Subject: Mobile laser welding cell with collaborative arm

Hello,

We fit out small metal shops that weld short runs of sheet and tube frames by hand. They want even seams without programming a large robot. We need a collaborative-arm laser welding cell on a cart, with its own fibre laser, and expect to sell 300 a year.

The six-axis arm should carry 5 kg, welding head included, reach at least 800 mm from its base axis, turn each axis at 180°/s and return to a point within ±0.05 mm. The laser gives 1.5 kW at 1080 nm. Joint gaps vary, so the beam must weave up to 4 mm wide at 250 cycles a second. Shielding gas is argon at 1 bar.

The shops have 230 V single phase only: ordinary 16 A sockets and one 32 A outlet. Everything has to roll through an 800 mm doorway, and one person must be able to push any unit, so none may exceed 125 kg.

Some customers have fixed plinths with four M8 on a 132 mm circle and two 8 mm dowels, opposite each other on the same circle and midway between bolts. The arm must bolt to these. It should also come off the cart within minutes and return to its taught position. The tool flange is to be ISO 9409-1-50-4-M6.

The operator teaches by leading the head by hand, at 250 mm/s at most and with the beam locked out. A stop must be within reach at the work and at the laser. Opening the booth door must cut the beam.

If one joint fails, a local fitter should be able to change it without sending the arm back.

Regards,
Head of product, welding equipment

The designer's answer:

**What the doorway and the push decide**

I start with the units that roll. An equipped cart comes to about 75 kg by estimate, the laser unit to another 75, the arm to 22, and pedestal with head to 7. On one chassis that is about 180 kg, well over 125. Side by side it would also be 600 + 436 = 1036 mm wide. So I make two units, tied only by a process bundle and a few cables. The cart with its arm is then about 104 kg.

A gantry would hold the head more stiffly, but to cover 800 mm around a point it would be about 1.6 m wide. A jointed arm folds over its cart.

**Torque at full stretch**

I choose links of 425 and 395 mm and a wrist offset of 102 mm, which gives 922 mm of reach. Stretched level, with the head's centre 0.28 m out from the wrist 1 axis, 5 kg needs 5 × 9.81 × (0.82 + 0.28) = 54 N m at the shoulder. The arm's own moving 16 kg, centred about 0.44 m out, adds about 69. The shoulder must therefore hold 123 N m.

Planetary gears are cheap to drive, but 3 arcminutes of backlash at 922 mm is 0.8 mm. I take strain wave gears, 100:1, with crossed rollers built in: size 25 for base, shoulder and elbow, and size 14 for the three wrist joints. The large motor gives 1.25 N m × 100 × 0.7 = 87 N m rated, with 150 N m as the controller's limit. At 180°/s the motor runs at 3000 rpm, and 87 N m × 3.14 rad/s / 0.7 = 390 W just fits its 400 W if the gear keeps that efficiency of 0.7. The wrist gears are rated 10 N m, with 28 N m as the controller's limit. Brakes of 2 and 0.4 N m on the motor shafts hold 200 and 40 N m at the outputs before losses, each more than its own joint's peak.

So full load at full stretch is a move or a short hold, not a long seam. The shoulder must get a larger gear and motor, rated at 180°/s for these 123 N m and for the heavier wrist that the head asks for, though that makes the arm heavier and adds a housing size.

All six joints share one layout in two sizes. From the driven link rearwards come output plate, gear, front shield, motor, rear shield, brake, encoder rings, board and cap. Each size needs 900 housings a year. These are sand cast in A356 with walls of 4 and 3.5 mm, then milled. A die could not draw the side port and the cored cable channel in one pull, and milling from solid would cut most of the block away. Shields and output plates are turned from 6061. The motor shaft is 42CrMo4, hardened and ground, and runs in its two bearings only. The caps are moulded in ABS.

The links between the joints are drawn 6061 tube, 90 × 82 and 78 × 72 mm. At the bored end of the upper tube, 150 N m gives 150 000 / 19 800 = 7.6 N/mm². Tripled at the cross pin's hole that is 23, where 6061-T6 bears about 95 in fatigue, so strength is no issue there. The spigots are bonded and cross-pinned. At the wrist end the forearm tube is screwed, so that it opens.

**Changing one joint**

The output screws sit deep inside the gear. With no way past board and shields, the fitter would have to strip the encoders to reach them. So board and both shields are notched at one angle, and the housing has a cored way there. With the cap off and the brake released, a hexagon key reaches one output screw; turning the housing brings up the next. The arm must first come off its cart or plinth and lie on a bench, or it drops as the brake lets go. The brake opens only under 48 V, so each spare joint must come with a small supply, not in the model yet, that takes the brake's plug in place of the board. Two small screws keep the output plate on the gear, so the joint leaves as a tested module.

**Holding the arm on the cart**

Bolts through the cabinet top would hold well but make removal slow. I use a milled 6061 pedestal on three switchable magnets of 1.8 kN, on a 12 mm steel top plate. The shortest tipping lever between the magnets is 163 mm, so they resist 1800 × 0.163 = 293 N m against the 150 N m peak. They are weaker in twist: at a friction of 0.15, 5400 × 0.15 × 0.117 = 95 N m, and the base joint can give 150. Two 10 mm pins on a 122 mm circle take that, 1.23 kN each, and also bring the arm back to its place. Even a closing brake's 200 N m shears them with only 21 N/mm², where hardened steel bears hundreds. The foot carries the plinth's pattern, so the same arm bolts down elsewhere. Against tipping the magnets hold under twice the peak, where lifting magnets are trusted with a third of their pull. So three M6 screws from above, one beside each magnet, also hold the pedestal and are strong enough alone: their shortest lever is 113 mm, and the 200 N m of a closing brake puts 200 / 0.113 = 1.8 kN on a screw that bears about 11. A hexagon key reaches them with the arm in place; removal takes a little longer.

Under the plate, four 30 mm posts lead the load past the thin cabinet sheet into a chassis of 40 × 30 × 2 tube. For work, four feet lift the casters clear. Sideways the cart's own weight resists 75 × 9.81 × 0.28 = 206 N m, above the arm's peak but barely above the 200 N m of a brake closing at speed, so a sure stand is missed. The feet must swing out wider for work and fold in for doorways; how far is to be worked out with the larger shoulder's peak and brake, and with the arm upright, when each jerk also pushes the cart sideways at shoulder height. Cart and laser cases are sawn tube and laser-cut, bent sheet, which need no tooling at 300 a year.

**A head for a weak wrist**

Two small mirrors weave the beam. The f 160 lens turns their angles into width: ±0.65° on the slanting mirror moves the spot 1.41 × 0.65° × 160 mm = 2.6 mm each way, and ±0.45° on the level one moves it 2 × 0.45° × 160 mm = 2.5 mm. That makes a 5 mm circle. At 250 Hz the mirror itself needs about 0.00025 N m of the motor's 0.01. An eccentric focus wheel lifts the f 60 collimator ±0.7 mm, and (160/60)² × 0.7 shifts the focus ±5 mm.

Handle and head weigh about 2.6 kg. With the nozzle pointing down, their centre lies some 0.28 m out from the wrist 1 axis, which asks 7 N m, and the wrist's own links add about 2. A leaning nozzle brings this to about 10 N m by estimate, which is all that the rating gives, so head body, focus block and handle are milled 6061 and pocketed to save weight. The full 5 kg asks 5 × 9.81 × 0.28 + 2 = 16 N m before any lean, so wrist 1 needs a larger gear and motor too. So does wrist 2, whose axis runs 0.1 m above the flange: with the head turned sideways and leaning, the 5 kg pull at more than √((0.28 − 0.102)² + 0.1²) = 0.204 m, which is over 10 N m. The weight of these drives adds to the shoulder's load. The head hangs on an insulating laminate mount, which lets the nozzle sense the work electrically before welding.

Fibre, gas hose, two water hoses and the mirror cable share one slit conduit. A square-tube stay clamps it to the head, so no pull reaches the fibre plug. A free loop of 2 m goes over the arm. Inside the arm, 48 V and a data pair run from board to board through the hollow shafts. They lie loose there and are tied on both sides of each joint, so no crimp is twisted.

**Stops and supply**

A button box on a 2.4 m lead goes to the work and parks on the cabinet; the second stop is on the laser unit. Either cuts the arm's 48 V and the laser interlock on two channels. In teach mode the interlock stays open, and the arm moves only while a button is held, at 250 mm/s at most. The booth contact cuts the beam alone.

**Order of building**

The cart is welded, coated and wired. Joints are built and tested on the bench, then stacked from the foot up and from the tool end back, and joined at the upper arm. Pedestal, arm, handle and head follow, then the laser unit. The long leads are threaded once both rear panels are on, and connected through door and hatch.

**Check against the brief**

- Reach 800 mm: met, 922.
- 5 kg: met within peak torque, 123 of 150 N m at the shoulder and 16 of 28 at wrist 1 before lean. Missed as a continuous load at 800 mm: about 69 × 0.8 / 0.922 + 5 × 9.81 × 0.978 = 108 N m there exceeds the rated 87, and I estimate long seams belong within about 630 mm. The wrist misses it too as a continuous load: the welding head alone takes about the rated 10 N m, and the full 5 kg lies between rated and peak.
- 180°/s: met on motor power at the wrist's rated torque, 10 × 3.14 / 0.7 = 45 of 100 W. For the large joints 390 of 400 W is too close to call; their gear's efficiency is to be measured. Lifting 5 kg at full stretch would take 123 × 3.14 / 0.7 = 552 W from a 400 W motor, so that is missed as it stands; a short move is still to be tested.
- ±0.05 mm: to be tested.
- 1.5 kW at 1080 nm: met by the bought source.
- Weave 4 mm: met, 5. The 250 Hz is to be tested with the driver.
- Argon at 1 bar: the gas way is sealed by O-rings; flow is to be tested.
- Supply: met, 7 A for the cart on a 16 A plug and 27 A for the laser unit on a 32 A plug, whose 2.5 m cord lies coiled on the hood while the unit rolls.
- 800 mm doorway: met as drawn, 636 mm over the cart's feet and 464 over the laser unit's swivelled caster pedals. The wider feet must fold to within 800 too. Passing in line with the bundle connected is to be tested.
- 125 kg: met by estimate at 104 and 75 as drawn. The larger drives and wider feet add to the 104; to be weighed.
- Plinth and tool flange: met, with four M8 and two 8 mm dowels on 132 mm, and four M6 on 50 mm round a 31.5 mm pilot.
- Removal in minutes and return to position: to be tested. Play at the locating pins grows 922 / 61 = 15 times by full reach, so their fit must be worked out first.
- Teaching, stops and booth contact: provided; every function is to be tested on each cell. The grip and drag buttons are plain single-channel ones, and must give way to a three-position enabling switch on two channels.
- Collaborative arm: not shown; contact forces must be measured, and the speed beside people set by them.
- Joint change on site: access is provided; to be tested by a fitter.

Two weak spots remain. The bundle, not the joints, limits how far a program may turn the axes. The encoders know the angle only within one pole pair, so a joint that is moved with its brake released and power off needs its zero set again. Before release the controller must get axis limits that suit the bundle, and a prompt at each start to check the zero dimples.

The model that follows has neither the larger drives, nor the wider feet, nor the enabling switch. All three hold up the release: the drives for the 5 kg, the feet because people stand beside the arm, and the switch because they lead it by hand.

design.py (build123d, millimetres) builds the pieces and their assembly, and ends with product, the parts list, where each made piece names the folder of its shop programs. Its other words: bodies: what moves as one, the first standing still; joins: how the copies of a body hold; joints: a tree, each at 0 in the pose drawn; stops: copies that meet at the end of a range; loops: pins that close a linkage; couples: gears, screws, belts and cables; order: each copy with the way it comes from, and how far; show: about six seconds of the product at work; along: threaded on before the wire is fixed; beside: lies by the product; yearly: how many are made in a year; spec: the ratings, loads, sizes and flows of such a product; drives: what moves each axis; tools: tool points with their payload; harnesses: wires and cables with their ends, holds and runs, cut to length. Part 1 of 6:

FILE: design.py
"""Mobile laser welding cell: a six-axis cobot with a wobble head on a cart, and its fibre laser unit."""

import functools
import math
from types import SimpleNamespace as Sizes

from build123d import *


# ---------------------------------------------------------------- standard sizes
PITCH = {2: 0.4, 2.5: 0.45, 3: 0.5, 4: 0.7, 5: 0.8, 6: 1, 8: 1.25, 10: 1.5, 12: 1.75}
CLEAR = {2: 2.4, 2.5: 2.9, 3: 3.4, 4: 4.5, 5: 5.5, 6: 6.6, 8: 9}
CLINCH = {3: (4.2, 6.3, 1.5), 4: (5.4, 7.9, 2), 6: (8.7, 11, 4)}  # self-clinching nut: hole, body, height
CAP_HEAD = {2: (3.8, 1.5), 2.5: (4.5, 2), 3: (5.5, 2.5), 4: (7, 3), 5: (8.5, 4), 6: (10, 5), 8: (13, 6)}  # ISO 4762: head, key
BUTTON_HEAD = {2.5: (4.7, 1.4, 1.5), 3: (5.7, 1.65, 2), 4: (7.6, 2.2, 2.5), 5: (9.5, 2.75, 3), 6: (10.5, 3.3, 4)}  # ISO 7380: head, height, key
COUNTERBORE = {2: 4.2, 2.5: 5, 3: 6, 4: 7.5, 5: 9.5, 6: 11, 8: 14}
LEAD_IN = 0.4  # chamfer on spigots, bores and seats
SLIP, BEARING_FIT = 0.07, 0.01  # a spigot is this much under its bore; a bearing is this tight on its shaft and in its front seat
LOCATION, PRESS = 0.02, 0.02  # a shield's spigot is only this much under its bore, and a cable tube this tight in its plate
SHIELD_SPIGOT = 2
FLAT_ROOM = 0.2  # wave generator and encoder ring centre on the round of the motor shaft, and leave this over its flats
WAVE_ROOM, WAVE_STRIP = 0.7, 0.3  # a wave washer behind the rear motor bearing takes up the stack
DOWEL, DOWEL_LENGTH, DOWEL_SUNK = 3, 8, 4.5
PIN, PIN_LENGTH, PIN_SUNK = 4, 10, 6  # two of these locate each joint between tool flange and head
SUNK_HEAD, COUNTERSINK = 6.72, 7  # ISO 10642 M3
HEAD_SUNK = (COUNTERSINK - SUNK_HEAD) / 2
WELD_PLAY = 0.8  # left between welded and coated pieces that must not bear on each other
BOARD = 1.6
NANO_FIT_PEG = (7.18, 7.5, 1.7)  # a Nano-Fit socket's two pegs: ahead of its pins, apart, and their holes

# ---------------------------------------------------------------- the arm and its pose
BASE_AT = (-42, 164, 616)  # middle of the foot's sole
SHOULDER_HEIGHT, UPPER_ARM, FOREARM, TOOL_OFFSET = 152, 425, 395, 100
HEADING = -92  # the arm's plane, from +x
UPPER_ARM_RISE, FOREARM_RISE, WRIST_RISE = 131, 43.5, 2  # from the forward horizontal
TOOL_TURN = 2  # the handle, from the arm's plane

# A joint module lies along z: 0 is the face of the link that it drives, the cap is at the top, and the side port looks along +x.
LARGE = Sizes(
    name="Large", d=116, wall=4, length=140, port_z=74, port_x=65, port_d=112, port_bore=84, blend=6,
    rim_z=134.5, lip_z=124, lip_d=101, cap_d=98, cap_screw=(2.5, 8), cap_circle=108.5,
    # output plate and SHG-25 gear unit
    screw=4, out_circle=102, out_count=12, out_length=30, out_tap=7.5, plate_z=5, skirt_d=111, skirt_z=35, seam_ring=108, access=(46, 270),
    gear_d=110, hat_z=8, outer_z=23.5, spline_d=85, spline_z=(32, 42), cup_d=62, spline_circle=77, spline_count=16, spline_length=20,
    # motor, its shields and its shaft
    shield_d=100, seat_z=(52, 84), stator=(69, 42), stator_z=(56.5, 82), rotor_z=(59, 79), tie_circle=92, tie_count=8, tie_length=45,
    bearing=(25, 37, 7), bearing_ring=28.8, bearing_z=(49, 84), seal=(32, 4), shaft_bore=19.5, nose=(24, 22.6), tail=(24.5, 23), shaft_z=(30, 113),
    nose_fit=0.04, flange_z=90, lead_at=(30, 135), channel=(40, 22), mount_z=71,
    # brake, encoders and board
    brake_d=70, brake_z=(93, 109), brake_screw=(3, 20), brake_circle=62, tube=(18, 15), out_track=(34, 38), motor_track=(45, 50),
    board_d=98, board_z=120, board_hole=22, post=(3, 5.5), post_angles=(45, 180, 315), dowel_angle=90, nano_fits=[((15.5, -42), 90)],
    tie_holes=[(-4.5, -14.5), (4.5, -14.5), (12, -12)])
SMALL = Sizes(  # the wrist joints take their shape from the large ones
    name="Small", d=80, wall=3.5, length=106, port_z=51, port_x=51, port_d=78, port_bore=54, blend=8,
    rim_z=101, lip_z=93, lip_d=67, cap_d=66, cap_screw=(2, 8), cap_circle=73.5,
    # output plate and SHG-14 gear unit
    screw=3, out_circle=64, out_count=8, out_length=25, out_tap=6.5, plate_z=4, skirt_d=75, skirt_z=6, seam_ring=72, access=(29, 120),
    gear_d=70, hat_z=6.5, outer_z=20, spline_d=50, spline_z=(26.5, 32.5), cup_d=36, spline_circle=44, spline_count=8, spline_length=16,
    # motor, its shields and its shaft
    shield_d=66, seat_z=(40, 60), stator=(50, 30), stator_z=(43.5, 58), rotor_z=(45, 56), tie_circle=58, tie_count=6, tie_length=30,
    bearing=(17, 26, 5), bearing_ring=19.9, bearing_z=(38, 59), seal=(23, 3), shaft_bore=11.5, nose=(16, 15), tail=(16.5, 15.4), shaft_z=(24.5, 80),
    nose_fit=0.03, flange_z=65, lead_at=(21.5, 120), channel=(29, 16), mount_z=53.5,
    # brake, encoders and board
    brake_d=48, brake_z=(66, 77), brake_screw=(2, 12), brake_circle=42, tube=(10, 8), out_track=(25, 29), motor_track=(33, 38),
    board_d=65, board_z=87, board_hole=12, post=(2.5, 4.5), post_angles=(60, 180, 300), dowel_angle=240, nano_fits=[((0, -28), 90), ((8.8, 0), 0)],
    tie_holes=[(-8.5, 7), (-2, 9)])
ACCESS_W, ACCESS_NOTCH = 12, 7  # under the cap a hexagon key passes board, shields and housing to the output screws
PLATE_SCREW = (3, 12)  # two of these keep the output plate on the gear while a joint is off its link
TIE_HOLE = 3.4  # the bus is tied to each board through two of these
ZERO_MARK, ZERO_MARK_Z = (2, 0.8), 8  # a dimple beside each seam
READ_CHIP, READ_GAP, RING_LIP = 1, 0.5, 1  # each encoder ring rests by a lip on the end of its shaft, which sets the air under its chip
SEAM = 1  # gap between a housing and the link that it turns on
PILOT = 3  # length of the spigots that enter a port
CORD, SEAL_LEAD_IN = 1.5, 0.6  # O-ring in the seam, and the chamfer that slides over it
CAP_WALL = 2
CAST_STOCK = 2  # left on the seats of the castings
RATIO = 100

FOOT_D, FOOT_RIM, FOOT_CONE, FOOT_ROOM = 149, 18, 68, 104
FOOT_HEIGHT = SHOULDER_HEIGHT - LARGE.port_z
FOOT_CIRCLE, FOOT_SEAT, FOOT_SCALLOP, FOOT_FLARE, FOOT_DOWEL = 132, 16, 15, 40, 8  # four M8 and two dowels
FOOT_TURN, OUTLET_ANGLE, OUTLET_Z, OUTLET_X = -28, 35, 26, 69

UPPER_TUBE, FORE_TUBE = (90, 82), (78, 72)
UPPER_SEAT, FORE_SEAT = UPPER_TUBE[1] + 1, FORE_TUBE[1] + 1  # the tubes' ends are bored
ARM_FLANGE_D, ARM_FLANGE_T, BOND, BOND_GAP, CROSS_PIN_Z = 110, 6, 30, 0.15, 7  # bonded spigots, each clocked by a cross pin
BAND_D, BAND_STRAIGHT, BAND_LENGTH, BAND_BEAD = 114, 12, 20, 1.5
ELBOW_REACH, ELBOW_WALL, ELBOW_FLANGE = 76, 4, 12
FORE_RING_T, FORE_RING_L, FORE_LIP, FORE_SCREW_Z, FORE_SCREWS = 5, 22, 2, 13, 8  # the wrist unscrews from the forearm here

TOOL_D, TOOL_BODY, TOOL_DISC, TOOL_BOSS = 78, 38, 6, 63  # ISO 9409-1-50-4-M6
TOOL_CIRCLE, TOOL_PILOT, TOOL_DOWEL, TOOL_SCREW_CIRCLE = 50, 31.5, 6, 67
TOOL_LENGTH = TOOL_OFFSET - SMALL.port_z
LIGHT_RING, LIGHT_BORE, LIGHT_PIPE_Z, LAMP_CIRCLE, LAMP_ANGLES = 8, 72, -5, 46, (45, 135, 225, 315)
TOOL_PORT_Z, TOOL_SOCKET_ANGLE, TOOL_BUTTON_ANGLE, TOOL_FLAT = -28, -45, 45, 37
TOOL_BOARD_D, TOOL_BOARD_Z, TOOL_BOARD_CIRCLE, TOOL_BOARD_NOTCH, TOOL_PIN_ANGLE = 52, -18, 44, (5, 14), 135
TOOL_NANO_FIT, TOOL_TIE_HOLES = ((-21, 0), 0), [(8, -3.5), (8, 3.5)]  # a socket's place and the way that it faces, and the tie before it

# ---------------------------------------------------------------- handle and head: x forward and z up from the tool flange
ADAPTER_D, ADAPTER_T, ADAPTER_REACH, ADAPTER_SPIGOT = 80, 11, 61, 4
HANDLE_W, HANDLE_SLANT, HANDLE_BACK, HANDLE_FRONT = 52, 30, 30, 63
HANDLE_KNEE, HANDLE_TOE, HANDLE_SOLE = -125, 156, -155
HANDLE_SCREWS = [(47, y) for y in (-17, 17)]
HANDLE_PINS, TOE_PINS, MOUNT_PINS = [(56, -21), (40, 21)], [(-16, -129.5), (16, -150.5)], [(186, -120.5), (171, -158.5)]
TOE_POCKET, TOE_WALL = (137, -128, 40), 4  # its front, its top and its depth from the far side
KEY_MIDDLE, KEY_PLATE, KEY_PLATE_T, KEY_ROOM, KEY_DEPTH = 65, (124, 50), 1.5, (94, 42), 25
KEY_SCREWS = [(x, y) for x in (-54, 54) for y in (-15, 15)]
KEYS = [(x, y, 12) for x in (-3, 33) for y in (-8, 8)] + [(x, y, 8) for x in (9, 21) for y in (-12, 0, 12)]  # along, across, width
KEY_LENGTH, DISPLAY_AT, DISPLAY = 8, -26, (24, 32)
KEY_BOARD, KEY_BOARD_Z, KEY_BOARD_SCREWS = (92, 40), -7, [(x, y) for x in (-42.5, 42.5) for y in (-16.5, 16.5)]
KEYPAD_CABLE, GRIP_BUTTON_AT, GRIP_GLAND_AT = 4, (-24, -14.5), (20, -14.5)  # along the key face, and under it
MOUNT_GAP = 0.5  # between the mount's wall and the head
MOUNT_T, MOUNT_CHEEK, MOUNT_Z, MOUNT_SCREW_X, MOUNT_SCREW_Z = 10, 12, (-163, -116), 178, (-155, -124)
HEAD_X, HEAD_Z, HEAD_W = (191, 261), (-205, -100), 40
FIBRE_X, NOZZLE_X, MIRROR_Z, GAS_X = 243, 227, -181, 209
WEDGE_REACH, WEDGE_HALF, WEDGE_POCKET, WEDGE_LID = 53, 18, 15, 3
WEDGE_PANEL, HEAD_EDGE, COVER_EDGE, FOCUS_EDGE = ((-13, 13), (26, 47), 0.8), 1.2, 1.5, 3  # a sunk field in each flank: across, along, depth; and the bevels
BEAM_BORE, CELL_D, TIP_BORE = 18, 20, 6.5
LENS, LENS_SEAT, LENS_RING = (25, 4), 5.6, (21, 2)  # an O-ring, squeezed by a fifth, holds the focusing lens against a ledge 2.7 wide
GALVO, GALVO_NOSE, MIRROR = (16, 14, 36), (7, 10), (12, 15, 1.5)  # body: across, from, to; nose: across, from; mirror: width, length, thickness
GALVO_SHOULDER, GALVO_SCREW_SUNK = 13.5, 16
GALVO_FLATS, GALVO_WELL, GALVO_PULL = (13, 6), 21, 11  # its back end: flats across and long, the room for a slotted key, two M2 this far apart to draw it
WOBBLE = (0.65, 0.45)  # degrees each way, by mirror; their driver keeps the spot within a 5 mm circle, which the tip's bore clears
TRIM = 0.4  # degrees more, by which the driver's offset centres the spot in the tip
COVER_X, COVER_Z, COVER_T, COVER_WALL, COVER_BOSS, COVER_BLEND = (191, 248), (-203, -100), 20, 2, (36, 18), 3
COLLIMATOR, WHEEL_Z, WHEEL_D, WHEEL_NECK, WHEEL_X = (36, 28), -90, 48, 24, (272, 289)
FIBRE_SUNK, COLLIMATOR_F, CELL_LENGTH = 4, 60, 12  # the fibre's end in its block, and the lens one focal length below it
BARREL, BARREL_BORE, BARREL_GROOVE, BARREL_TOP, WHEEL_SHAFT, ECCENTRIC = 23, 16, 19, -84, 12, 0.7
WHEEL_RING, KEEPER, KEEPER_AT = 1.5, (2.5, 16), (257.5, 5.6)  # an O-ring brakes the wheel, and a pin in a groove of its shaft keeps it in
GAS_BORE, GAS_RING, GAS_CROSS_Z = 4.2, (5, 1), -257.3
WATER_X, WATER_Y, WATER_BORE, WATER_DEPTH = 201, 10, 5, 66  # a U of three bores cools the head
# Pockets keep wrist 1 within its rating: x, z and depth, in the far side and under the cover
HEAD_POCKETS = [((169.5, 196), (-160, -119), 20), ((169.5, 196), (-149.5, -129.5), 36), ((206, 243), (-158, -113), 6), ((206, 229), (-158, -113), 15),
                ((213.5, 229), (-158, -113), 22), ((194, 215), (-194, -173), 15), ((204, 253), (-194, -173), 8)]
COVER_SIDE_POCKETS, FOCUS_POCKETS = [((206, 229), (-161, -111), 15), ((206, 243), (-161, -111), 6)], [((213.5, 233.5), (-244, -213), 9.5)]
RELIEF, RELIEF_X, RELIEF_Z = (7, 36), 201.7, (-211, -220, -229)  # three holes lighten the focus block

THERMAL_AT, SENSE_AT = (199, -172), (209, -166)  # under the cover
HEAD_SOCKET_AT = (218, 29)
CUFF_AT, CUFF_D, CUFF_BORE, CUFF_MOUTH, CUFF_SLOT = (237, 4), 52, 42, (-19, -33), (127, 16, 20)  # the slot's angle, width and top
CONDUIT, CLAMP_AT, CLAMP_Z, CLAMP_D, CLAMP_SCREW_Z = 42.6, (240, 4), (60, 84), 48, (66, 78)
STAY_TUBE, STAY_X, STAY_FOOT, STAY_SCREW_Z = (20, 1.5, 2), 222, -174, (-106, -165)  # square tube: width, wall, corner
NIPPLE_Y, NIPPLE_Z, NIPPLES = -9, 44, [(-14, 56), (-22.5, 32)]  # the fibre plug's water inlet and outlet, by their mouths
FOCUS_X, FOCUS_Z, FOCUS_KINK = (195, 204, 243), -253, -233
DRAWER_X, DRAWER_W, DRAWER_T, DRAWER_SCREW_Z, WINDOW = 214, 24, 6, -242, (18, 2)
DRAWER_PLATE, DRAWER_PLATE_Z = (32, 3), (-257, -238)
WINDOW_SEAL, WINDOW_SQUEEZE, GASKET, GASKET_SQUEEZE = (14.5, 2.5), 0.3, 1, 0.2
HOLDER_Z, NOZZLE_STEP, NOZZLE_END, TIP_END = -272, -298, -346, -363
NOZZLE_BORE, NOZZLE_BORE_Z = 12, -61

# ---------------------------------------------------------------- cart
CART_W, CART_L, CHASSIS_Z, CHASSIS_H, TUBE, TUBE_WALL, TUBE_R = 600, 1070, 90, 30, 40, 2, 3
CHASSIS_CROSS_Y = (270, 635)
DECK_T = 2
DECK_Z = CHASSIS_Z + CHASSIS_H + DECK_T
DECK_SLOTS = [(-232, 990, 44, 64), (14, 994, 44, 56), (32, 905, 8, 100)]
PAD, PAD_T, PAD_AT = (72, 216), 12, (261, 114)
# The cart rolls with the arm folded as it stands; for work its feet are screwed down.
LEVELLER_SOLE = 3  # rubber
LEVELLER_AT, LEVELLER_D, CASTER_AT = (280, 48), 76, (261, 180)  # from the cart's middle line and from its ends
CASTER_PLATE, CASTER_HOLES, CASTER_TRAIL = 62, 46, 20
CART_CASTER, LASER_CASTER = (76, 62, 26), (70, 50, 24)  # height, wheel, its width
RACK_Z, SHELF_X, SHELF_FRONT, SHELF_CROSS_Y, POST_Y, RAIL_Z = 875, (-168, 112), 432, (712, 920), (635, 955), 358
BAR_HALF, BRACKET_W, BAR_AT, BAR_FOOT, BAR_GRIP, BAR_WALL = 236, 28, (26, 50), (0, 8), (36, 24), 2
CABINET_D, CABINET_Z, SHEET, CABINET_R = 290, 572, 1.5, 6
TOP_T, TOP_LIP, TOP_CORNER, TOP_RECESS = 12, 6, 54, 3.5
FRAME_TUBE, FRAME_INSET, FRAME_CAP_T = 30, 18, 10  # load frame
BACK_SCREW_Z, RIVET_NUT_HEAD = (170, 340, 510), 0.5
DOOR_HALF, DOOR_Z, DOOR_GAP, DOOR_DEPTH = 261, (160, 526), 2.5, 20
HINGE_AT, HINGE_PIN, LUG_T, HINGE_GAP, BUFFER = (252, 10), 6, 4, 1.6, (10, 3)
DOOR_SWING, CHECK_R, CHECK_HOOK, CHECK_STOP = 95, (32, 62, 76), 10, (69, 165)  # a hooked quadrant on the door meets a buffer
CHECK_PIN, CHECK_BUFFER, CHECK_ARM_T, CHECK_ARM_Z = (8, 22), (12, 8), 6, 533
PANEL_GAP, PANEL_DEPTH = 1.5, 16
LATCH_AT, LATCH, LATCH_PIVOT = (-217, 361), (34, 106, 5), 36
LATCH_CAM, CAM_W, CAM_T = 62, 26, 5
VENT, VENT_AT, VENT_PITCH, VENT_COUNT = (20, 4), (86, 176), (26, 10), (5, 7)
CONTROLLER, CONTROLLER_AT = (320, 180, 100), (-60, 140)
BREAKER_AT = (190, 125)
DECK_EARTHS = [(235, 185), (235, 75), (150, 32), (135, 255)]  # studs for the cord, the controller, the door and the back
DOOR_EARTH, BACK_EARTH = (222, 11), (80, 215)
LASER_CORD, POWER_CABLE, SIGNAL_CABLE = 11.8, 9, 6
GLAND_THREAD = {LASER_CORD: 20, POWER_CABLE: 16, SIGNAL_CABLE: 12}
CABINET_GLANDS = {POWER_CABLE: [(200, 400), (170, 260)], SIGNAL_CABLE: [(-100, 300), (-150, 200)]}  # arm and mains; interlock and button box
# The button box is carried to the work on its lead. Parked on the cabinet's back, its stop button stands 70 above the top plate
BOX, BOX_AT, BOX_MAGNETS, BOX_KEY_Z, BOX_TAIL = (60, 44, 130), (-205, 490), (25, 2, (20, 55)), 100, 25
TIE_MOUNT_W, TIE_MOUNT_H = 13, 4.5
SADDLE, SADDLE_BASE, SADDLE_SCREW, SADDLE_PILOT = (32, 14, 7), 3, 12, 2.3  # the bundle is tied to three screwed saddles
SADDLE_SHELF_X, SADDLE_BAR_X, SADDLE_POST_Z, SADDLE_TURN = -55, -190, 300, 20
TABLET, TABLET_AT, TABLET_BUMPER = (252, 178, 20), (169, 95), (34, 1.5)
PEDESTAL_ARM, PEDESTAL_GAP, PEDESTAL_STEP, PEDESTAL_BORE = 58, 1, 34, 96
LOCATOR, LOCATOR_PROUD, LOCATOR_CIRCLE = 10, 12, 122  # two pins in the top plate find the pedestal and take the base's torque
LOCATOR_STUD, LOCATOR_COLLAR = (8, 10), (14, 0.8)

MAGNETS, MAGNET_CAP_T, MAGNET_SCREW = [(117, -52), (117, 62), (117, 174)], 8, 22  # radius and angle
HOLD_AT, HOLD_SCREW = 81, (6, 45)  # between foot and magnet, a screw in each arm holds the pedestal even without the magnets
MAGNET_BODY, MAGNET_H = 54, 26  # 1.8 kN on its face is 0.67 N/mm2

# ---------------------------------------------------------------- laser unit: origin on the floor under the middle of its front
LASER_AT, LASER_TURN = (-624, -7, 0), 3
LASER_W, LASER_L, LASER_Z, CHEEK_W, CHEEK_R, CHEEK_DEPTH, FASCIA_Y, HOOD_R = 436, 880, (70, 650), 35, 35, 60, 20, 24
FLOOR_T, GROOVE_Z, GROOVE_DEPTH = 3, (470, 495, 535), 25
GRILLE_HOLE, GRILLE_PITCH, GRILLE_Z, GRILLE_COUNT = 8, 11, 100, (29, 13)
GRIP_SLOT, GRIP_DEPTH = (130, 465, 497, 539), 18
LASER_CASTERS = [(x, y) for x in (-172, 172) for y in (100, 800)]
BAIL_X, BAIL_T, BAIL_FOOT = (LASER_W - CHEEK_W) / 2, 20, (118, 403)
BAIL_EDGE = 2.5
BAIL_PLATE = (CHEEK_W - 2 * SHEET, 50, 5)  # welded in behind each foot
CONSOLE_W, CONSOLE_Y, CONSOLE_LIP, CONSOLE_SLOPE = 210, (165, 306, 335), 10, 15
SCREEN, SCREEN_SCREW_AT = (176, 108), (89, 56)  # the screws lie flush in the bezel
BUTTONS = {"Blue button": [(-65, 101), (0, 101)], "Yellow button": [(65, 136)], "Armed lamp": [(-65, 136)], "Emission lamp": [(0, 136)],
           "Stop button": [(65, 101)], "Key switch": [(-108, 101)]}
BUTTON_HOLE, MUSHROOM = 22.3, [(27, 0), (27, 8), (16, 8), (16, 12), (30, 12), (30, 20, 3), (0, 22)]
# inside and rear
CHILLER, CHILLER_Y, SHELF_Z, SHELF_Y = (280, 520, 260), 440, 370, (70, 760)
SOURCE, SOURCE_Y, LASER_CONTROL, LASER_CONTROL_Y = (340, 420, 100), 500, (300, 150, 60), 170
REAR_FLANGE, REAR_SCREW_Y, REAR_SCREW_Z = 26, 865, (120, 360, 600)
SHELF_EARTHS, REAR_EARTH, HATCH_EARTH = [(190, 230), (190, 725), (-190, 120), (-75, 735)], (150, 470), (200, 440)
BUNDLE_OUTLET, LASER_GLANDS = (110, 540), {LASER_CORD: [(-150, 540)], SIGNAL_CABLE: [(175, 520), (-90, 540), (0, 540)]}  # mains; interlock, gas and work lead
GUARD_SOCKET_AT = (-125, 600)
MAIN_SWITCH, MAIN_SWITCH_AT, MAIN_SWITCH_SCREWS = (46, 60, 55), (-150, 440), (31, 30)
LASER_PLUG_AT, LASER_PLUG_W, CORD_COIL_AT, CORD_COIL_R = (70, 660), 66, (-40, 500), 110  # plug and coiled cord lie on the hood
DUCT_W, DUCT_TOP, EXHAUST, EXHAUST_PITCH, EXHAUST_COUNT = 270, 275, (62, 8), (66, 11), (4, 17)
# The far side has a hatch over two windows, for the weld control, the buttons, the glands and the chiller's filler; its slots are the main air inlet
HATCH_Y, HATCH_Z, HATCH_LAP, HATCH_RAIL, HATCH_SCREW_Z = (60, 845), (80, 635), 20, (335, 385), (120, 310, 410, 600)
INLET, INLET_PITCH, INLET_COUNT, INLET_Y = (68, 8), (76, 16), (7, 13), 390


# ================================================================ features
UP, DOWN, RIGHT, LEFT, BACK, FRONT = (0, 0, 1), (0, 0, -1), (1, 0, 0), (-1, 0, 0), (0, 1, 0), (0, -1, 0)
ON_TOP, BELOW = (Align.CENTER, Align.CENTER, Align.MIN), (Align.CENTER, Align.CENTER, Align.MAX)


def polar(radius, angle, z=0):
    return (radius * math.cos(math.radians(angle)), radius * math.sin(math.radians(angle)), z)


def circle_of(d, count, z, start=None):
    """Points on a bolt circle; unless told otherwise they straddle the x axis."""
    return [polar(d / 2, (180 / count if start is None else start) + 360 / count * k, z) for k in range(count)]


def point(place, *at):
    return tuple((place * Pos(*at)).position)


def way(place, direction=UP):
    return tuple((place * Pos(*direction)).position - place.position)


def facing(at, direction):
    """A place whose z looks along direction."""
    return Location(Plane(at, z_dir=direction))


def holes(points, out, d, depth, through=False, kind="drill", pitch=None, bore=None, sink=None):
    """A pattern of holes in the face that looks along out. kind: drill, ream, bore or tap; bore: a counterbore's size and depth; sink: a countersink's size."""
    return Sizes(points=points, out=out, d=d, depth=depth, through=through, kind=kind, bore=bore, sink=sink, pitch=pitch or PITCH.get(d))


def press_holes(points, out, d, depth, through=False):
    return holes(points, out, d - 0.02, depth, through, "ream")


def slip_holes(points, out, d, depth, through=False):
    return holes(points, out, d + 0.02, depth, through, "ream")


def tapped(points, out, d, depth, through=False, pitch=None):
    return holes(points, out, d, depth, through, "tap", pitch)


def clearance(points, out, d, depth, sunk=0):
    return holes(points, out, CLEAR[d], depth, True, bore=(COUNTERBORE[d], sunk) if sunk else None)


def tap_drill(h):
    """Size and depth of the hole under a thread."""
    return round(h.d - h.pitch, 2 if h.d < 3.5 else 1), h.depth + (0 if h.through else 2 * h.pitch)


def drill(patterns):
    """Cuts hole patterns into the part that is being built."""
    for h in patterns:
        with Locations(*[facing(p, h.out) for p in h.points]):
            for d, depth in filter(None, [(h.d, h.depth), h.bore, h.kind == "tap" and not h.through and tap_drill(h)]):
                Cylinder(d / 2, depth, align=BELOW, mode=Mode.SUBTRACT)
            if h.sink:
                Cone(h.d / 2, h.sink / 2, (h.sink - h.d) / 2, align=BELOW, mode=Mode.SUBTRACT)


def threads(patterns):
    return [{"male": False, "d": h.d, "pitch": h.pitch, "from": p, "to": tuple(Vector(p) - Vector(h.out) * h.depth)} for h in patterns if h.kind == "tap"
            for p in h.points]


def male(d, pitch, start, end):
    return {"male": True, "d": d, "pitch": pitch, "from": start, "to": end}


def corners(profile):
    """(radius, z) along a turned profile of (diameter, z) or (diameter, z, chamfer)."""
    flat, out = [Vector(p[0] / 2, p[1]) for p in profile], []
    for k, p in enumerate(profile):
        sides = (flat[k - 1], flat[(k + 1) % len(flat)])
        out += [flat[k] + (q - flat[k]).normalized() * p[2] for q in sides] if len(p) > 2 else [flat[k]]
    return [(v.X, v.Y) for v in out]


def half_section(profile):
    with BuildSketch(Plane.XZ) as sketch:
        Polygon(*corners(profile), align=None)
    return sketch.sketch


def turned(profile, patterns=()):
    with BuildPart() as part:
        revolve(half_section(profile), axis=Axis.Z)
        drill(patterns)
    return part.part


def sleeve(outside, bore, z0, z1, edge=0):
    """The profile of a plain ring."""
    return [(d, z, edge) if edge and d else (d, z) for d, z in ((bore, z0), (outside, z0), (outside, z1), (bore, z1))]


def outline(points, plane=Plane.XY):
    """A polygon of (u, v) or (u, v, corner radius)."""
    with BuildSketch(plane) as sketch:
        Polygon(*[p[:2] for p in points], align=None)
        for u, v, radius in (p for p in points if len(p) > 2):
            fillet(sketch.vertices().sort_by_distance((u, v, 0))[0], radius)
    return sketch.sketch


def folded(path, thickness, radius, plane):
    """The section of a bent sheet. path is one face, by its sharp corners; the metal lies to its left."""
    steps = [(Vector(b) - Vector(a)).normalized() for a, b in zip(path, path[1:])]
    near, far = [], []
    for k, p in enumerate(path):
        a, b = steps[max(k - 1, 0)], steps[min(k, len(steps) - 1)]
        q = Vector(p) + Vector(-a.Y - b.Y, a.X + b.X) * (thickness / (1 + a.dot(b)))
        inner = radius[k - 1] if isinstance(radius, tuple) and 0 < k < len(steps) else radius
        radii = [(inner + thickness,), (inner,)][::1 if a.cross(b).Z > 0 else -1] if 0 < k < len(steps) else [(), ()]
        near.append((*p, *radii[0]))
        far.append((q.X, q.Y, *radii[1]))
    return outline(near + far[::-1], plane)


def block(x, y, z, mode=Mode.ADD):
    """A box between two values on each axis."""
    with Locations(tuple(sum(span) / 2 for span in (x, y, z))):
        Box(*(abs(span[1] - span[0]) for span in (x, y, z)), mode=mode)


def both(size):
    return (-size / 2, size / 2)


def hexagon(across, z0, z1, mode=Mode.ADD):
    with BuildSketch(Plane.XY.offset(z0)) as sketch:
        RegularPolygon(across / 2, 6, major_radius=False)
    extrude(sketch.sketch, z1 - z0, dir=UP, mode=mode)


def flatted(d, across, z):
    """A round with two flats, square to x."""
    with BuildSketch(Plane.XY.offset(z)) as sketch:
        Circle(d / 2)
        Rectangle(across, 2 * d, mode=Mode.INTERSECT)
    return sketch.sketch


# ================================================================ standard parts
@functools.cache
def make_cap_screw(d, length):
    head, key = CAP_HEAD[d]
    with BuildPart() as part:
        revolve(half_section([(0, -length), (d, -length, 0.12 * d), (d, 0), (head, 0), (head, d, 0.08 * d), (0, d)]), axis=Axis.Z)
        hexagon(key, 0.45 * d, d, Mode.SUBTRACT)
    return part.part


@functools.cache
def make_button_screw(d, length):
    head, height, key = BUTTON_HEAD[d]
    with BuildPart() as part:
        revolve(half_section([(0, -length), (d, -length, 0.12 * d), (d, 0), (head, 0), (head, 0.15 * height), (0.8 * head, 0.65 * height), (1.25 * key, height),
                              (0, height)]), axis=Axis.Z)
        hexagon(key, 0.4 * height, height, Mode.SUBTRACT)
    return part.part


def make_countersunk_screw(d, length):
    with BuildPart() as part:
        revolve(half_section([(0, -length), (d, -length, 0.1 * d), (d, (d - SUNK_HEAD) / 2), (SUNK_HEAD, 0), (0, 0)]), axis=Axis.Z)
        hexagon(2, -1.3, 0, Mode.SUBTRACT)
    return part.part


def make_tapping_screw(d, length):
    return turned([(0, -length), (0.2 * d, -length), (d, 0.8 * d - length), (d, 0), (5.5, 0), (5.5, 2.4, 1), (0, 2.4)])


def make_dowel(d, length):
    return turned(sleeve(d, 0, 0, length, 0.3))


def make_nut(d, across, height):
    with BuildPart() as part:
        hexagon(across, 0, height)
        Cylinder(d / 2, height, align=ON_TOP, mode=Mode.SUBTRACT)
    return part.part


def make_washer(bore, outside, thickness):
    return turned(sleeve(outside, bore, 0, thickness))


def make_clinch_nut(d):
    hole, body, height = CLINCH[d]
    return turned([(d, -0.9), (hole, -0.9), (hole, 0), (body, 0), (body, height), (d, height)])


def make_clinch_stud(d, length):
    return turned([(0, 0), (d, 0), (d, length, 0.12 * d), (0, length)])


def make_rivet_nut():
    """M4, as set behind a tube's wall; z = 0 is the wall's face."""
    return turned([(4, -10), (6, -10), (6, -TUBE_WALL - 1.5), (8, -TUBE_WALL - 1, 0.3), (8, -TUBE_WALL), (6, -TUBE_WALL), (6, 0), (8, 0), (8, RIVET_NUT_HEAD),
                   (4.3, RIVET_NUT_HEAD), (4.3, -4), (4, -4)])


def make_o_ring(bore, cord):
    with BuildPart() as part:
        Torus((bore + cord) / 2, cord / 2)
    return part.part


def make_gland(thread, cable, length=6):
    """A cable gland; its thread points to -z."""
    with BuildPart() as part:
        revolve(half_section([(cable, -length), (thread, -length), (thread, 5), (thread + 3, 5), (thread + 3, thread, 2), (cable, thread)]), axis=Axis.Z)
        hexagon(thread + 3, 0, 3.5)
        Cylinder(cable / 2, 3.5, align=ON_TOP, mode=Mode.SUBTRACT)
    return part.part


# ================================================================ joint modules, in two sizes
def port(j):
    """The side port's face: z looks out of it, x toward the cap."""
    return Location(Plane((j.port_x, 0, j.port_z), x_dir=UP, z_dir=RIGHT))


def out_screws(j, z=0):
    return circle_of(j.out_circle, j.out_count, z)


def out_dowel(j, z=0):
    return [(j.out_circle / 2, 0, z)]


def face_holes(j, place=Location()):
    """The screw circle and dowel of any face that takes a gear unit or a tube flange."""
    return [tapped([point(place, *p) for p in out_screws(j)], way(place), j.screw, j.out_tap),
            holes([point(place, *p) for p in out_dowel(j)], way(place), DOWEL - 0.02, DOWEL_SUNK, kind="ream")]


def plate_screws(j, z):
    return circle_of(j.out_circle, 2, z, 90)


def access_notch(j, z):
    with BuildSketch(Plane.XY.offset(z)) as sketch:
        with Locations(polar(j.out_circle / 2, j.access[1])):
            Circle(ACCESS_NOTCH / 2)
    return sketch.sketch


def tie_screws(j, z):
    return circle_of(j.tie_circle, j.tie_count, z)


def tie_dowel(j, z):
    return [polar(j.tie_circle / 2, j.dowel_angle, z)]


def cap_screws(j, z):
    return circle_of(j.cap_circle, 4, z)


def spline_screws(j, z):
    return circle_of(j.spline_circle, j.spline_count, z, 0)


def brake_screws(j, z):
    return circle_of(j.brake_circle, 3, z, j.lead_at[1] + 60)


def board_posts(j, z):
    return [polar(j.tie_circle / 2, angle, z) for angle in j.post_angles]


def housing_skin(j, stock=0):
    """Barrel and branch with their blend; stock lengthens the three ends."""
    with BuildPart() as part:
        with Locations((0, 0, -20)):
            Cylinder(j.d / 2, j.length + 40, rotation=(0, 0, 180), align=ON_TOP)
        with Locations(port(j) * Pos(0, 0, 10)):
            Cylinder(j.port_d / 2, j.port_x + 10, align=BELOW)
        fillet([e for e in part.edges() if e.geom_type not in (GeomType.CIRCLE, GeomType.LINE)], j.blend)
        block((-j.d, j.port_x + stock), both(2 * j.d), (SEAM - stock, j.rim_z + stock), Mode.INTERSECT)
    return part.part


def housing_core(j, prints):
    """The cored hollow: gear room, motor seat, rear room, port, cable channel and the way for the key."""
    room, (front, rear) = j.d - 2 * j.wall, j.seat_z
    shield, waist, lip = [d - 2 * CAST_STOCK for d in (j.shield_d, j.stator[0] - 3, j.lip_d)]
    with BuildPart() as mouth:
        with Locations(port(j) * Pos(0, 0, prints)):
            Cylinder(j.port_bore / 2 - CAST_STOCK, j.port_x + prints, align=BELOW)
        Cylinder(j.d / 2 - 0.5, j.length, align=ON_TOP, mode=Mode.SUBTRACT)
    with BuildPart() as part:
        revolve(half_section([(0, SEAM - prints), (j.skirt_d - 3, SEAM - prints), (j.skirt_d - 3, j.skirt_z - 1), (room, j.skirt_z), (room, front - 10),
                              (shield, front - 4), (shield, front - CAST_STOCK), (waist, front - CAST_STOCK), (waist, rear + CAST_STOCK),
                              (lip, rear + CAST_STOCK), (room, rear + 8), (room, j.lip_z - 6), (lip, j.lip_z), (lip, j.rim_z + prints), (0, j.rim_z + prints)]),
                axis=Axis.Z)
        add(mouth.part)
        low, high = front + 4, j.port_z + j.port_bore / 2 - 5
        with BuildSketch(Plane.YZ.offset(j.channel[0])):
            with Locations((0, (low + high) / 2)):
                RectangleRounded(j.channel[1], high - low, 5)
        extrude(amount=j.d / 2 + 2 - j.channel[0])
        with BuildSketch(Plane.XY.offset(front - 10)):
            with Locations(Rot(0, 0, j.access[1]) * Pos(j.access[0] + 10, 0)):
                RectangleRounded(20, ACCESS_W, 3)
            Circle(room / 2, mode=Mode.INTERSECT)
        extrude(amount=j.rim_z + prints - front + 10)
    return part.part


def housing_bores(j):
    """The machined seats: skirt, front shield, stator, rear shield and cap."""
    (front, rear), waist = j.seat_z, j.stator[0] - 3
    return [(0, SEAM), (j.skirt_d + 2 * SEAL_LEAD_IN, SEAM), (j.skirt_d, SEAM + SEAL_LEAD_IN), (j.skirt_d, j.skirt_z), (j.shield_d, j.skirt_z),
            (j.shield_d, front), (waist, front), (waist, j.stator_z[0]), (j.stator[0], j.stator_z[0]),
            (j.stator[0], rear), (j.lip_d, rear), (j.lip_d, j.rim_z), (0, j.rim_z)]


def housing_holes(j):
    return [*face_holes(j, port(j)), clearance(tie_screws(j, j.seat_z[1]), UP, j.screw, j.seat_z[1] - j.seat_z[0]),
            holes(tie_dowel(j, j.seat_z[0]), DOWN, DOWEL + 0.02, DOWEL_SUNK, kind="ream"), holes([(-j.d / 2, 0, ZERO_MARK_Z)], LEFT, *ZERO_MARK),
            tapped(cap_screws(j, j.rim_z), UP, j.cap_screw[0], 6)]


def joint_housing(j):
    with BuildPart() as part:
        add(housing_skin(j))
        add(housing_core(j, prints=1), mode=Mode.SUBTRACT)
        revolve(half_section(housing_bores(j)), axis=Axis.Z, mode=Mode.SUBTRACT)
        with Locations(port(j)):
            Cylinder(j.port_bore / 2, PILOT + 1, align=BELOW, mode=Mode.SUBTRACT)
        drill(housing_holes(j))
    return part.part


def plate_profile(j):
    """Output plate: a spigot for the port, a groove for the seam's O-ring, a spigot for the flexspline and a seat for the cable tube."""
    rim, pilot, hub, groove, middle = j.skirt_d - 0.6, j.port_bore - SLIP, j.cup_d - 1 - SLIP, j.seam_ring + 0.4, (j.plate_z + SEAM) / 2
    return [(j.tube[1], -PILOT, 1), (pilot, -PILOT, LEAD_IN), (pilot, 0), (rim, 0, 0.3), (rim, middle - 1), (groove, middle - 1), (groove, middle + 1),
            (rim, middle + 1), (rim, j.plate_z),
            (hub, j.plate_z), (hub, j.hat_z + 2, LEAD_IN), (j.tube[0], j.hat_z + 2, LEAD_IN), (j.tube[0], 0), (j.tube[1], 0)]


def plate_holes(j):
    return [clearance(out_screws(j, j.plate_z), UP, j.screw, j.plate_z), holes(out_dowel(j, j.plate_z), UP, DOWEL + 0.02, j.plate_z, True, "ream"),
            holes(plate_screws(j, 0), DOWN, CLEAR[PLATE_SCREW[0]], j.plate_z, True, sink=COUNTERSINK)]


def front_shield_profile(j):
    """It centres on the circular spline and in the housing's waist, which is bored with the rear shield's seat; it holds lip seal and front bearing."""
    face, back, top, gap = j.spline_z[1], j.seat_z[0], j.bearing_z[0] + j.bearing[2], j.bearing_ring + 1.6
    rim, pilot = j.shield_d - 0.3, j.stator[0] - 3 - LOCATION
    return [(j.seal[0], face, LEAD_IN), (j.spline_d, face), (j.spline_d, face - 2, LEAD_IN), (rim, face - 2, LEAD_IN), (rim, back, 0.6),
            (pilot, back), (pilot, back + SHIELD_SPIGOT, 0.3), (j.bearing[1] + 5, back + SHIELD_SPIGOT), (j.bearing[1] + 5, top, 0.3),
            (j.bearing[1] - BEARING_FIT, top, LEAD_IN), (j.bearing[1] - BEARING_FIT, j.bearing_z[0]), (gap, j.bearing_z[0]),
            (gap, face + j.seal[1] + 0.5), (j.seal[0], face + j.seal[1] + 0.5)]


def front_shield_holes(j):
    top, thick = j.seat_z[0], j.seat_z[0] - j.spline_z[1]
    over = SHIELD_SPIGOT if j.spline_circle < j.stator[0] else 0
    return [clearance(spline_screws(j, top + over), UP, j.screw, thick + over, j.screw + 0.5 + over),
            tapped(tie_screws(j, top), UP, j.screw, thick + 2, True),
            holes(tie_dowel(j, top), UP, DOWEL - 0.02, DOWEL_SUNK, kind="ream")]


def front_shield(j):
    with BuildPart() as part:
        revolve(half_section(front_shield_profile(j)), axis=Axis.Z)
        extrude(access_notch(j, 0), j.length, mode=Mode.SUBTRACT)
        drill(front_shield_holes(j))
    return part.part


def rear_shield_profile(j):
    """It centres in the stator's bore, holds the rear bearing where its wave washer has pushed it, and carries brake and board."""
    face, seat, pilot, bore = j.seat_z[1], j.bearing_z[1] + j.bearing[2] + WAVE_ROOM, j.stator[0] - LOCATION, j.bearing[1] + 2 * BEARING_FIT
    return [(bore, face - 1.5, LEAD_IN), (pilot, face - 1.5, LEAD_IN), (pilot, face), (j.lip_d - 1.5, face, LEAD_IN), (j.lip_d - 1.5, j.flange_z, LEAD_IN),
            (j.brake_d, j.flange_z), (j.brake_d, j.brake_z[0], LEAD_IN), (j.bearing_ring + 1.6, j.brake_z[0], LEAD_IN), (j.bearing_ring + 1.6, seat),
            (bore, seat)]


def rear_shield_holes(j):
    flange, boss = j.flange_z - j.seat_z[1], j.brake_z[0] - j.seat_z[1] + 1.5
    return [clearance(tie_screws(j, j.flange_z), UP, j.screw, flange), tapped(board_posts(j, j.flange_z), UP, j.post[0], flange, True),
            tapped(brake_screws(j, j.brake_z[0]), UP, j.brake_screw[0], boss, True)]


def lead_notch(j, z, inner):
    """The slot by which the motor's leads rise."""
    with BuildSketch(Plane.XY.offset(z)) as sketch:
        with Locations(Rot(0, 0, j.lead_at[1]) * Pos(inner + 20, 0)):
            RectangleRounded(40, 9, 3.5)
    return sketch.sketch


def rear_shield(j):
    with BuildPart() as part:
        revolve(half_section(rear_shield_profile(j)), axis=Axis.Z)
        extrude(lead_notch(j, j.stator_z[1], j.lead_at[0] - 3.5), 15, mode=Mode.SUBTRACT)
        extrude(access_notch(j, 0), j.length, mode=Mode.SUBTRACT)
        drill(rear_shield_holes(j))
    return part.part


def shaft_steps(j):
    """Where the motor shaft's seats end: nose, front bearing, collar, rotor, rear bearing."""
    return (j.spline_z[1] - 0.5, j.bearing_z[0] + j.bearing[2], j.rotor_z[0], j.bearing_z[1], j.brake_z[0] + 0.5)


def shaft_profile(j, grinding=0):
    """It runs in its two bearings only; their seats and the wave generator's are ground in one setting.
    The nose is an r6 seat in an H7 bore, whose grip holds the wave generator against the gear's thrust."""
    nose, front, collar, rear, tail = shaft_steps(j)
    seat, shoulder, rotor = j.bearing[0] + BEARING_FIT + grinding, j.bearing_ring - 0.3, j.bearing_ring - 1.3
    hub, (low, top) = j.nose[0] + j.nose_fit + grinding, j.shaft_z
    return [(j.shaft_bore, low, 0.3), (hub, low, 0.3 + grinding / 2), (hub, nose), (seat, nose + 1.5 * (seat - hub)), (seat, front),
            (shoulder, front), (shoulder, collar), (rotor, collar), (rotor, rear, 0.2), (seat, rear), (seat, tail - 1.5 * (seat - j.tail[0])),
            (j.tail[0], tail), (j.tail[0], top, 0.3), (j.shaft_bore, top, 0.3)]


def shaft_flats(j):
    """Across, from and to: the flats that drive the wave generator, and those that drive brake disc and encoder ring."""
    return [(j.nose[1], j.shaft_z[0], shaft_steps(j)[0] - 0.5), (j.tail[1], shaft_steps(j)[4] + 0.5, j.shaft_z[1])]


def motor_shaft(j):
    with BuildPart() as part:
        revolve(half_section(shaft_profile(j)), axis=Axis.Z)
        for across, z0, z1 in shaft_flats(j):
            for side in (-1, 1):
                block((side * across / 2, side * across), both(across), (z0, z1), Mode.SUBTRACT)
    return part.part


def track_z(j):
    """The face of both encoder tracks."""
    return j.board_z - READ_CHIP - READ_GAP


def tube_length(j):
    return track_z(j) - RING_LIP


def tube_seats(j):
    """Across, from and to: the foot that is pressed into the output plate, and the rest, which stands clear inside the motor shaft."""
    return [(j.tube[0] + PRESS, 0, j.hat_z + 2), (j.tube[0] - 0.04, j.hat_z + 2, tube_length(j))]


def cable_tube_profile(j):
    (foot, _, step), (stem, _, top) = tube_seats(j)
    return [(j.tube[1], 0, 0.3), (foot, 0, 0.3), (foot, step), (stem, step), (stem, top, 0.3), (j.tube[1], top, 0.3)]


def cap_profile(j):
    """Moulded cap: a flange under the orange ring, a raised face and a spigot in the lip."""
    under, spigot = j.rim_z + CAP_WALL, j.lip_d - 0.4
    return [(0, j.length - CAP_WALL), (j.cap_d - 4.4, j.length - CAP_WALL), (j.cap_d - 4.2, j.rim_z - 1.5), (spigot - 0.2, j.rim_z - 1.5, 0.4),
            (spigot, j.rim_z), (j.d, j.rim_z),
            (j.d - 0.1, under), (j.cap_d - 0.2, under), (j.cap_d - 0.4, j.length, 0.4), (0, j.length)]


def cap_holes(j):
    return [clearance(cap_screws(j, j.rim_z + CAP_WALL), UP, j.cap_screw[0], CAP_WALL)]


def cap_ring_profile(j):
    return [(j.cap_d, j.rim_z + CAP_WALL, 0.3), (j.d, j.rim_z + CAP_WALL), (j.d, j.length, 0.5), (j.cap_d, j.length, 0.3)]


def cap_screw_z(j):
    return j.rim_z + CAP_WALL + 1


def cap_ring_holes(j):
    return [clearance(cap_screws(j, j.length), UP, j.cap_screw[0], j.length - j.rim_z - CAP_WALL, j.length - cap_screw_z(j))]


def drive_board_outline(j):
    """Round, with a middle hole for the bus, holes for its tie, and notches over the port, over the motor's and brake's leads and for the key."""
    with BuildSketch() as sketch:
        Circle(j.board_d / 2)
        Circle(j.board_hole / 2, mode=Mode.SUBTRACT)
        for angle, inner, width in ((0, j.channel[0] - 4, j.channel[1] - 2), (j.lead_at[1], j.lead_at[0] - 0.5, 11)):
            with Locations(Rot(0, 0, angle) * Pos(inner + 20, 0)):
                RectangleRounded(40, width, 3, mode=Mode.SUBTRACT)
        add(access_notch(j, 0), mode=Mode.SUBTRACT)
        with Locations(*j.tie_holes):
            Circle(TIE_HOLE / 2, mode=Mode.SUBTRACT)
    return sketch.sketch


def peg_holes(sockets):
    ahead, apart, d = NANO_FIT_PEG
    return holes([point(Pos(*spot) * Rot(0, 0, angle), ahead, y, BOARD) for spot, angle in sockets for y in both(apart)], UP, d, BOARD, True)


def drive_board_holes(j):
    return [holes(board_posts(j, BOARD), UP, j.post[0] + 0.2, BOARD, True), peg_holes(j.nano_fits)]


def drive_board(j):
    with BuildPart() as part:
        extrude(drive_board_outline(j), BOARD)
        drill(drive_board_holes(j))
    return part.part


def make_large_housing(): return joint_housing(LARGE)
def make_small_housing(): return joint_housing(SMALL)
def make_large_output_plate(): return turned(plate_profile(LARGE), plate_holes(LARGE))
def make_small_output_plate(): return turned(plate_profile(SMALL), plate_holes(SMALL))
def make_large_cable_tube(): return turned(cable_tube_profile(LARGE))
def make_small_cable_tube(): return turned(cable_tube_profile(SMALL))
def make_large_front_shield(): return front_shield(LARGE)
def make_small_front_shield(): return front_shield(SMALL)
def make_large_rear_shield(): return rear_shield(LARGE)
def make_small_rear_shield(): return rear_shield(SMALL)
def make_large_motor_shaft(): return motor_shaft(LARGE)
def make_small_motor_shaft(): return motor_shaft(SMALL)
def make_large_cap(): return turned(cap_profile(LARGE), cap_holes(LARGE))
def make_small_cap(): return turned(cap_profile(SMALL), cap_holes(SMALL))
def make_large_cap_ring(): return turned(cap_ring_profile(LARGE), cap_ring_holes(LARGE))
def make_small_cap_ring(): return turned(cap_ring_profile(SMALL), cap_ring_holes(SMALL))
def make_large_drive_board(): return drive_board(LARGE)
def make_small_drive_board(): return drive_board(SMALL)


# ---------------------------------------------------------------- what a joint buys
def raceway(j, play):
    """The vee in which the crossed rollers run."""
    middle = (j.hat_z + 1.5 + j.outer_z) / 2
    return [(j.spline_d + play, middle - 3), (j.spline_d + 6 + play, middle), (j.spline_d + play, middle + 3)]

def outer_race_holes(j):
    return [clearance(out_screws(j, j.outer_z), UP, j.screw, j.outer_z - j.hat_z), tapped(plate_screws(j, j.hat_z), DOWN, PLATE_SCREW[0], 8)]


def make_outer_race(j):
    return turned([(j.spline_d + 0.1, j.hat_z), (j.gear_d, j.hat_z), (j.gear_d, j.outer_z, 0.3), (j.spline_d + 0.1, j.outer_z), *raceway(j, 0.1)[::-1]],
                  outer_race_holes(j))


def inner_race_holes(j):
    return [tapped(spline_screws(j, j.spline_z[0]), UP, j.screw, 8)]


def make_inner_race(j):
    return turned([(j.cup_d + 2, j.hat_z + 1.5), (j.spline_d, j.hat_z + 1.5), *raceway(j, 0), (j.spline_d, j.spline_z[0]), (j.cup_d + 2, j.spline_z[0])],
                  inner_race_holes(j))


def make_circular_spline(j):
    return turned(sleeve(j.spline_d - 0.01, j.cup_d + 0.2, *j.spline_z, 0.3),
                  [clearance(spline_screws(j, j.spline_z[1]), UP, j.screw, j.spline_z[1] - j.spline_z[0])])


def make_flexspline(j):
    return turned([(j.cup_d - 1, j.plate_z, 0.3), (j.gear_d, j.plate_z), (j.gear_d, j.hat_z), (j.cup_d, j.hat_z), (j.cup_d, j.spline_z[1] - 0.5),
                   (j.cup_d - 1, j.spline_z[1] - 0.5)],
                  [clearance(screws(j, j.hat_z), UP, d, j.hat_z - j.plate_z) for screws, d in ((out_screws, j.screw), (plate_screws, PLATE_SCREW[0]))])


def make_wave_generator(j):
    across, z0, z1 = shaft_flats(j)[0]
    with BuildPart() as part:
        revolve(half_section(sleeve(j.cup_d - 1.1, 0, z0, z1, 0.3)), axis=Axis.Z)
        extrude(flatted(j.nose[0], across + FLAT_ROOM, z0), z1 - z0, mode=Mode.SUBTRACT)
    return part.part


def make_stator(j):
    """Laminations between the two winding heads."""
    (outside, bore), (z0, z1) = j.stator, j.stator_z
    return turned([(bore + 3, z0), (outside - 0.06, z0, 0.3), (outside - 0.06, z1 - 3), (outside - 2, z1 - 3), (outside - 2, z1, 0.5), (bore + 3, z1),
                   (bore + 3, z1 - 3), (bore, z1 - 3), (bore, z0 + 3), (bore + 3, z0 + 3)])


def make_rotor(j):
    return turned(sleeve(j.stator[1] - 1, j.bearing_ring - 1.26, *j.rotor_z, 0.3))


def make_bearing_inner(j):
    return turned([(j.bearing[0], 0, 0.3), (j.bearing_ring, 0), (j.bearing_ring, j.bearing[2]), (j.bearing[0], j.bearing[2], 0.3)])


def make_bearing_outer(j):
    return turned([(j.bearing_ring + 0.5, 0), (j.bearing[1], 0, 0.3), (j.bearing[1], j.bearing[2], 0.3), (j.bearing_ring + 0.5, j.bearing[2])])


def make_wave_washer(j):
    """It stands 0.2 higher than its room."""
    outside, middle, rise = j.bearing[1] - 0.4, j.bearing_z[1] + j.bearing[2] + (WAVE_ROOM - WAVE_STRIP) / 2, (WAVE_ROOM + 0.2 - WAVE_STRIP) / 2
    wave = [(outside * k / 15, middle + rise * math.cos(math.pi * k / 4)) for k in range(-8, 9)]
    with BuildPart() as part:
        revolve(half_section(sleeve(outside, j.bearing_ring + 2, middle - 1, middle + 2)), axis=Axis.Z)
        extrude(outline(wave + [(x, z + WAVE_STRIP) for x, z in wave[::-1]], Plane.XZ), outside, both=True, mode=Mode.INTERSECT)
    return part.part


def make_lip_seal(j):
    z0, z1, shaft = j.spline_z[1] + 0.5, j.spline_z[1] + 0.5 + j.seal[1], j.bearing[0]
    return turned([(j.seal[0] - 2, z0), (j.seal[0], z0), (j.seal[0], z1, 0.3), (shaft + 1, z1), (shaft - 0.2, z0 + 1), (shaft + 1.5, z0 + 0.5),
                   (shaft + 2.5, z1 - 1), (j.seal[0] - 2, z1 - 1)])


def brake_screw_z(j):
    return j.brake_z[1] - j.brake_screw[0] - 1


def make_brake(j):
    """Mounting plate, armature and coil, round the friction disc."""
    (z0, z1), disc, bore = j.brake_z, j.brake_circle - 7, j.tail[0] + 2
    with BuildPart() as part:
        revolve(half_section([(bore, z0), (j.brake_d, z0), (j.brake_d, z1, 0.5), (bore, z1), (bore, z0 + 4.6), (disc, z0 + 4.6), (disc, z0 + 2),
                              (bore, z0 + 2)]), axis=Axis.Z)
        extrude(lead_notch(j, z0, j.lead_at[0] - 3), z1 - z0, mode=Mode.SUBTRACT)
        drill([clearance(brake_screws(j, z1), UP, j.brake_screw[0], z1 - z0, z1 - brake_screw_z(j))])
    return part.part


def make_brake_disc(j):
    with BuildPart() as part:
        revolve(half_section(sleeve(j.brake_circle - 8, 0, j.brake_z[0] + 2.05, j.brake_z[0] + 4.55)), axis=Axis.Z)
        extrude(flatted(j.tail[0] + 0.06, j.tail[1] + 0.06, j.brake_z[0]), 6, mode=Mode.SUBTRACT)
    return part.part


def make_motor_ring(j):
    """Its lip lies on the motor shaft's end, and its rim carries the track of 2 mm poles."""
    z0, z1, (inside, outside), bore = j.brake_z[1] + 0.6, j.shaft_z[1], j.motor_track, j.shaft_bore + 1
    with BuildPart() as part:
        revolve(half_section([(bore, z0), (outside, z0), (outside, track_z(j)), (inside, track_z(j)), (inside, z1 + RING_LIP), (bore, z1 + RING_LIP)]),
                axis=Axis.Z)
        extrude(flatted(j.tail[0] + 0.04, j.tail[1] + FLAT_ROOM, z0), z1 - z0, mode=Mode.SUBTRACT)
    return part.part


def make_output_ring(j):
    """Its lip lies on the cable tube's end and shields the wires from it; the web is sunk under the sockets' pins."""
    z0, top, (inside, outside), hub = j.shaft_z[1] + RING_LIP + 0.6, track_z(j), j.out_track, j.tube[0] + 3
    return turned([(j.tube[0], z0, 0.3), (outside, z0), (outside, top), (inside, top), (inside, top - 2), (hub, top - 2), (hub, top), (j.tube[1], top, 0.6),
                   (j.tube[1], tube_length(j)), (j.tube[0], tube_length(j))])


def post_holes(j):
    return [tapped([(0, 0, j.board_z - j.flange_z)], UP, j.post[0], 8)]


def make_board_post(j):
    with BuildPart() as part:
        hexagon(j.post[1], 0, j.board_z - j.flange_z)
        Cylinder(j.post[0] / 2, 4.5, align=BELOW)
        drill(post_holes(j))
    return part.part


# ================================================================ links
FOOT_PROFILE = [(FOOT_ROOM, 0, 1), (FOOT_D, 0, 0.5), (FOOT_D, FOOT_RIM), (LARGE.d, FOOT_CONE), (LARGE.d, FOOT_HEIGHT, 0.5),
                (LARGE.port_bore, FOOT_HEIGHT, LEAD_IN),
                (LARGE.port_bore, FOOT_HEIGHT - 12), (FOOT_ROOM, FOOT_HEIGHT - 22)]
FOOT_BOLTS, FOOT_DOWELS = circle_of(FOOT_CIRCLE, 4, FOOT_SEAT, 0), circle_of(FOOT_CIRCLE, 2, 0, 135)
OUTLET = facing(polar(OUTLET_X, OUTLET_ANGLE, OUTLET_Z), polar(1, OUTLET_ANGLE))
FOOT_HOLES = [*face_holes(LARGE, Pos(0, 0, FOOT_HEIGHT)), clearance(FOOT_BOLTS, UP, 8, FOOT_SEAT), holes(FOOT_DOWELS, DOWN, FOOT_DOWEL + 0.02, 9, kind="ream"),
              holes([point(OUTLET, 0, 0, 7)], way(OUTLET), 24, 7), tapped([point(OUTLET, 0, 0, 0)], way(OUTLET), 16, 19, True, 1.5)]


def foot_scallops():
    """Four notches, flaring outward, that sink the bolts into the cone."""
    apex, mouth = (FOOT_CIRCLE - FOOT_SCALLOP / math.sin(math.radians(FOOT_FLARE))) / 2, FOOT_D / 2 + FOOT_SCALLOP - 2
    half = (mouth - apex) * math.tan(math.radians(FOOT_FLARE))
    notch = outline([(apex, 0, FOOT_SCALLOP / 2), (mouth, -half), (mouth, half)])
    with BuildSketch(Plane.XY.offset(FOOT_SEAT)) as sketch:
        with PolarLocations(0, 4):
            add(notch)
    return sketch.sketch


def make_foot():
    with BuildPart() as part:
        revolve(half_section(FOOT_PROFILE), axis=Axis.Z)
        extrude(foot_scallops(), FOOT_HEIGHT, mode=Mode.SUBTRACT)
        drill(FOOT_HOLES)
    return part.part


def make_base_socket():
    """Panel socket with an M16 thread behind its flange."""
    return turned([(0, -10), (16, -10, 0.5), (16, 0), (21, 0), (21, 3), (17, 3), (17, 11, 0.5), (0, 11)])


def make_base_plug():
    return turned([(17, 4), (21, 4, 0.5), (21, 16, 0.5), (18, 16), (18, 26), (12, 34), (0, 34), (0, 11), (17, 11)])


UPPER_TUBE_LENGTH = UPPER_ARM - 2 * (LARGE.port_x + ARM_FLANGE_T)
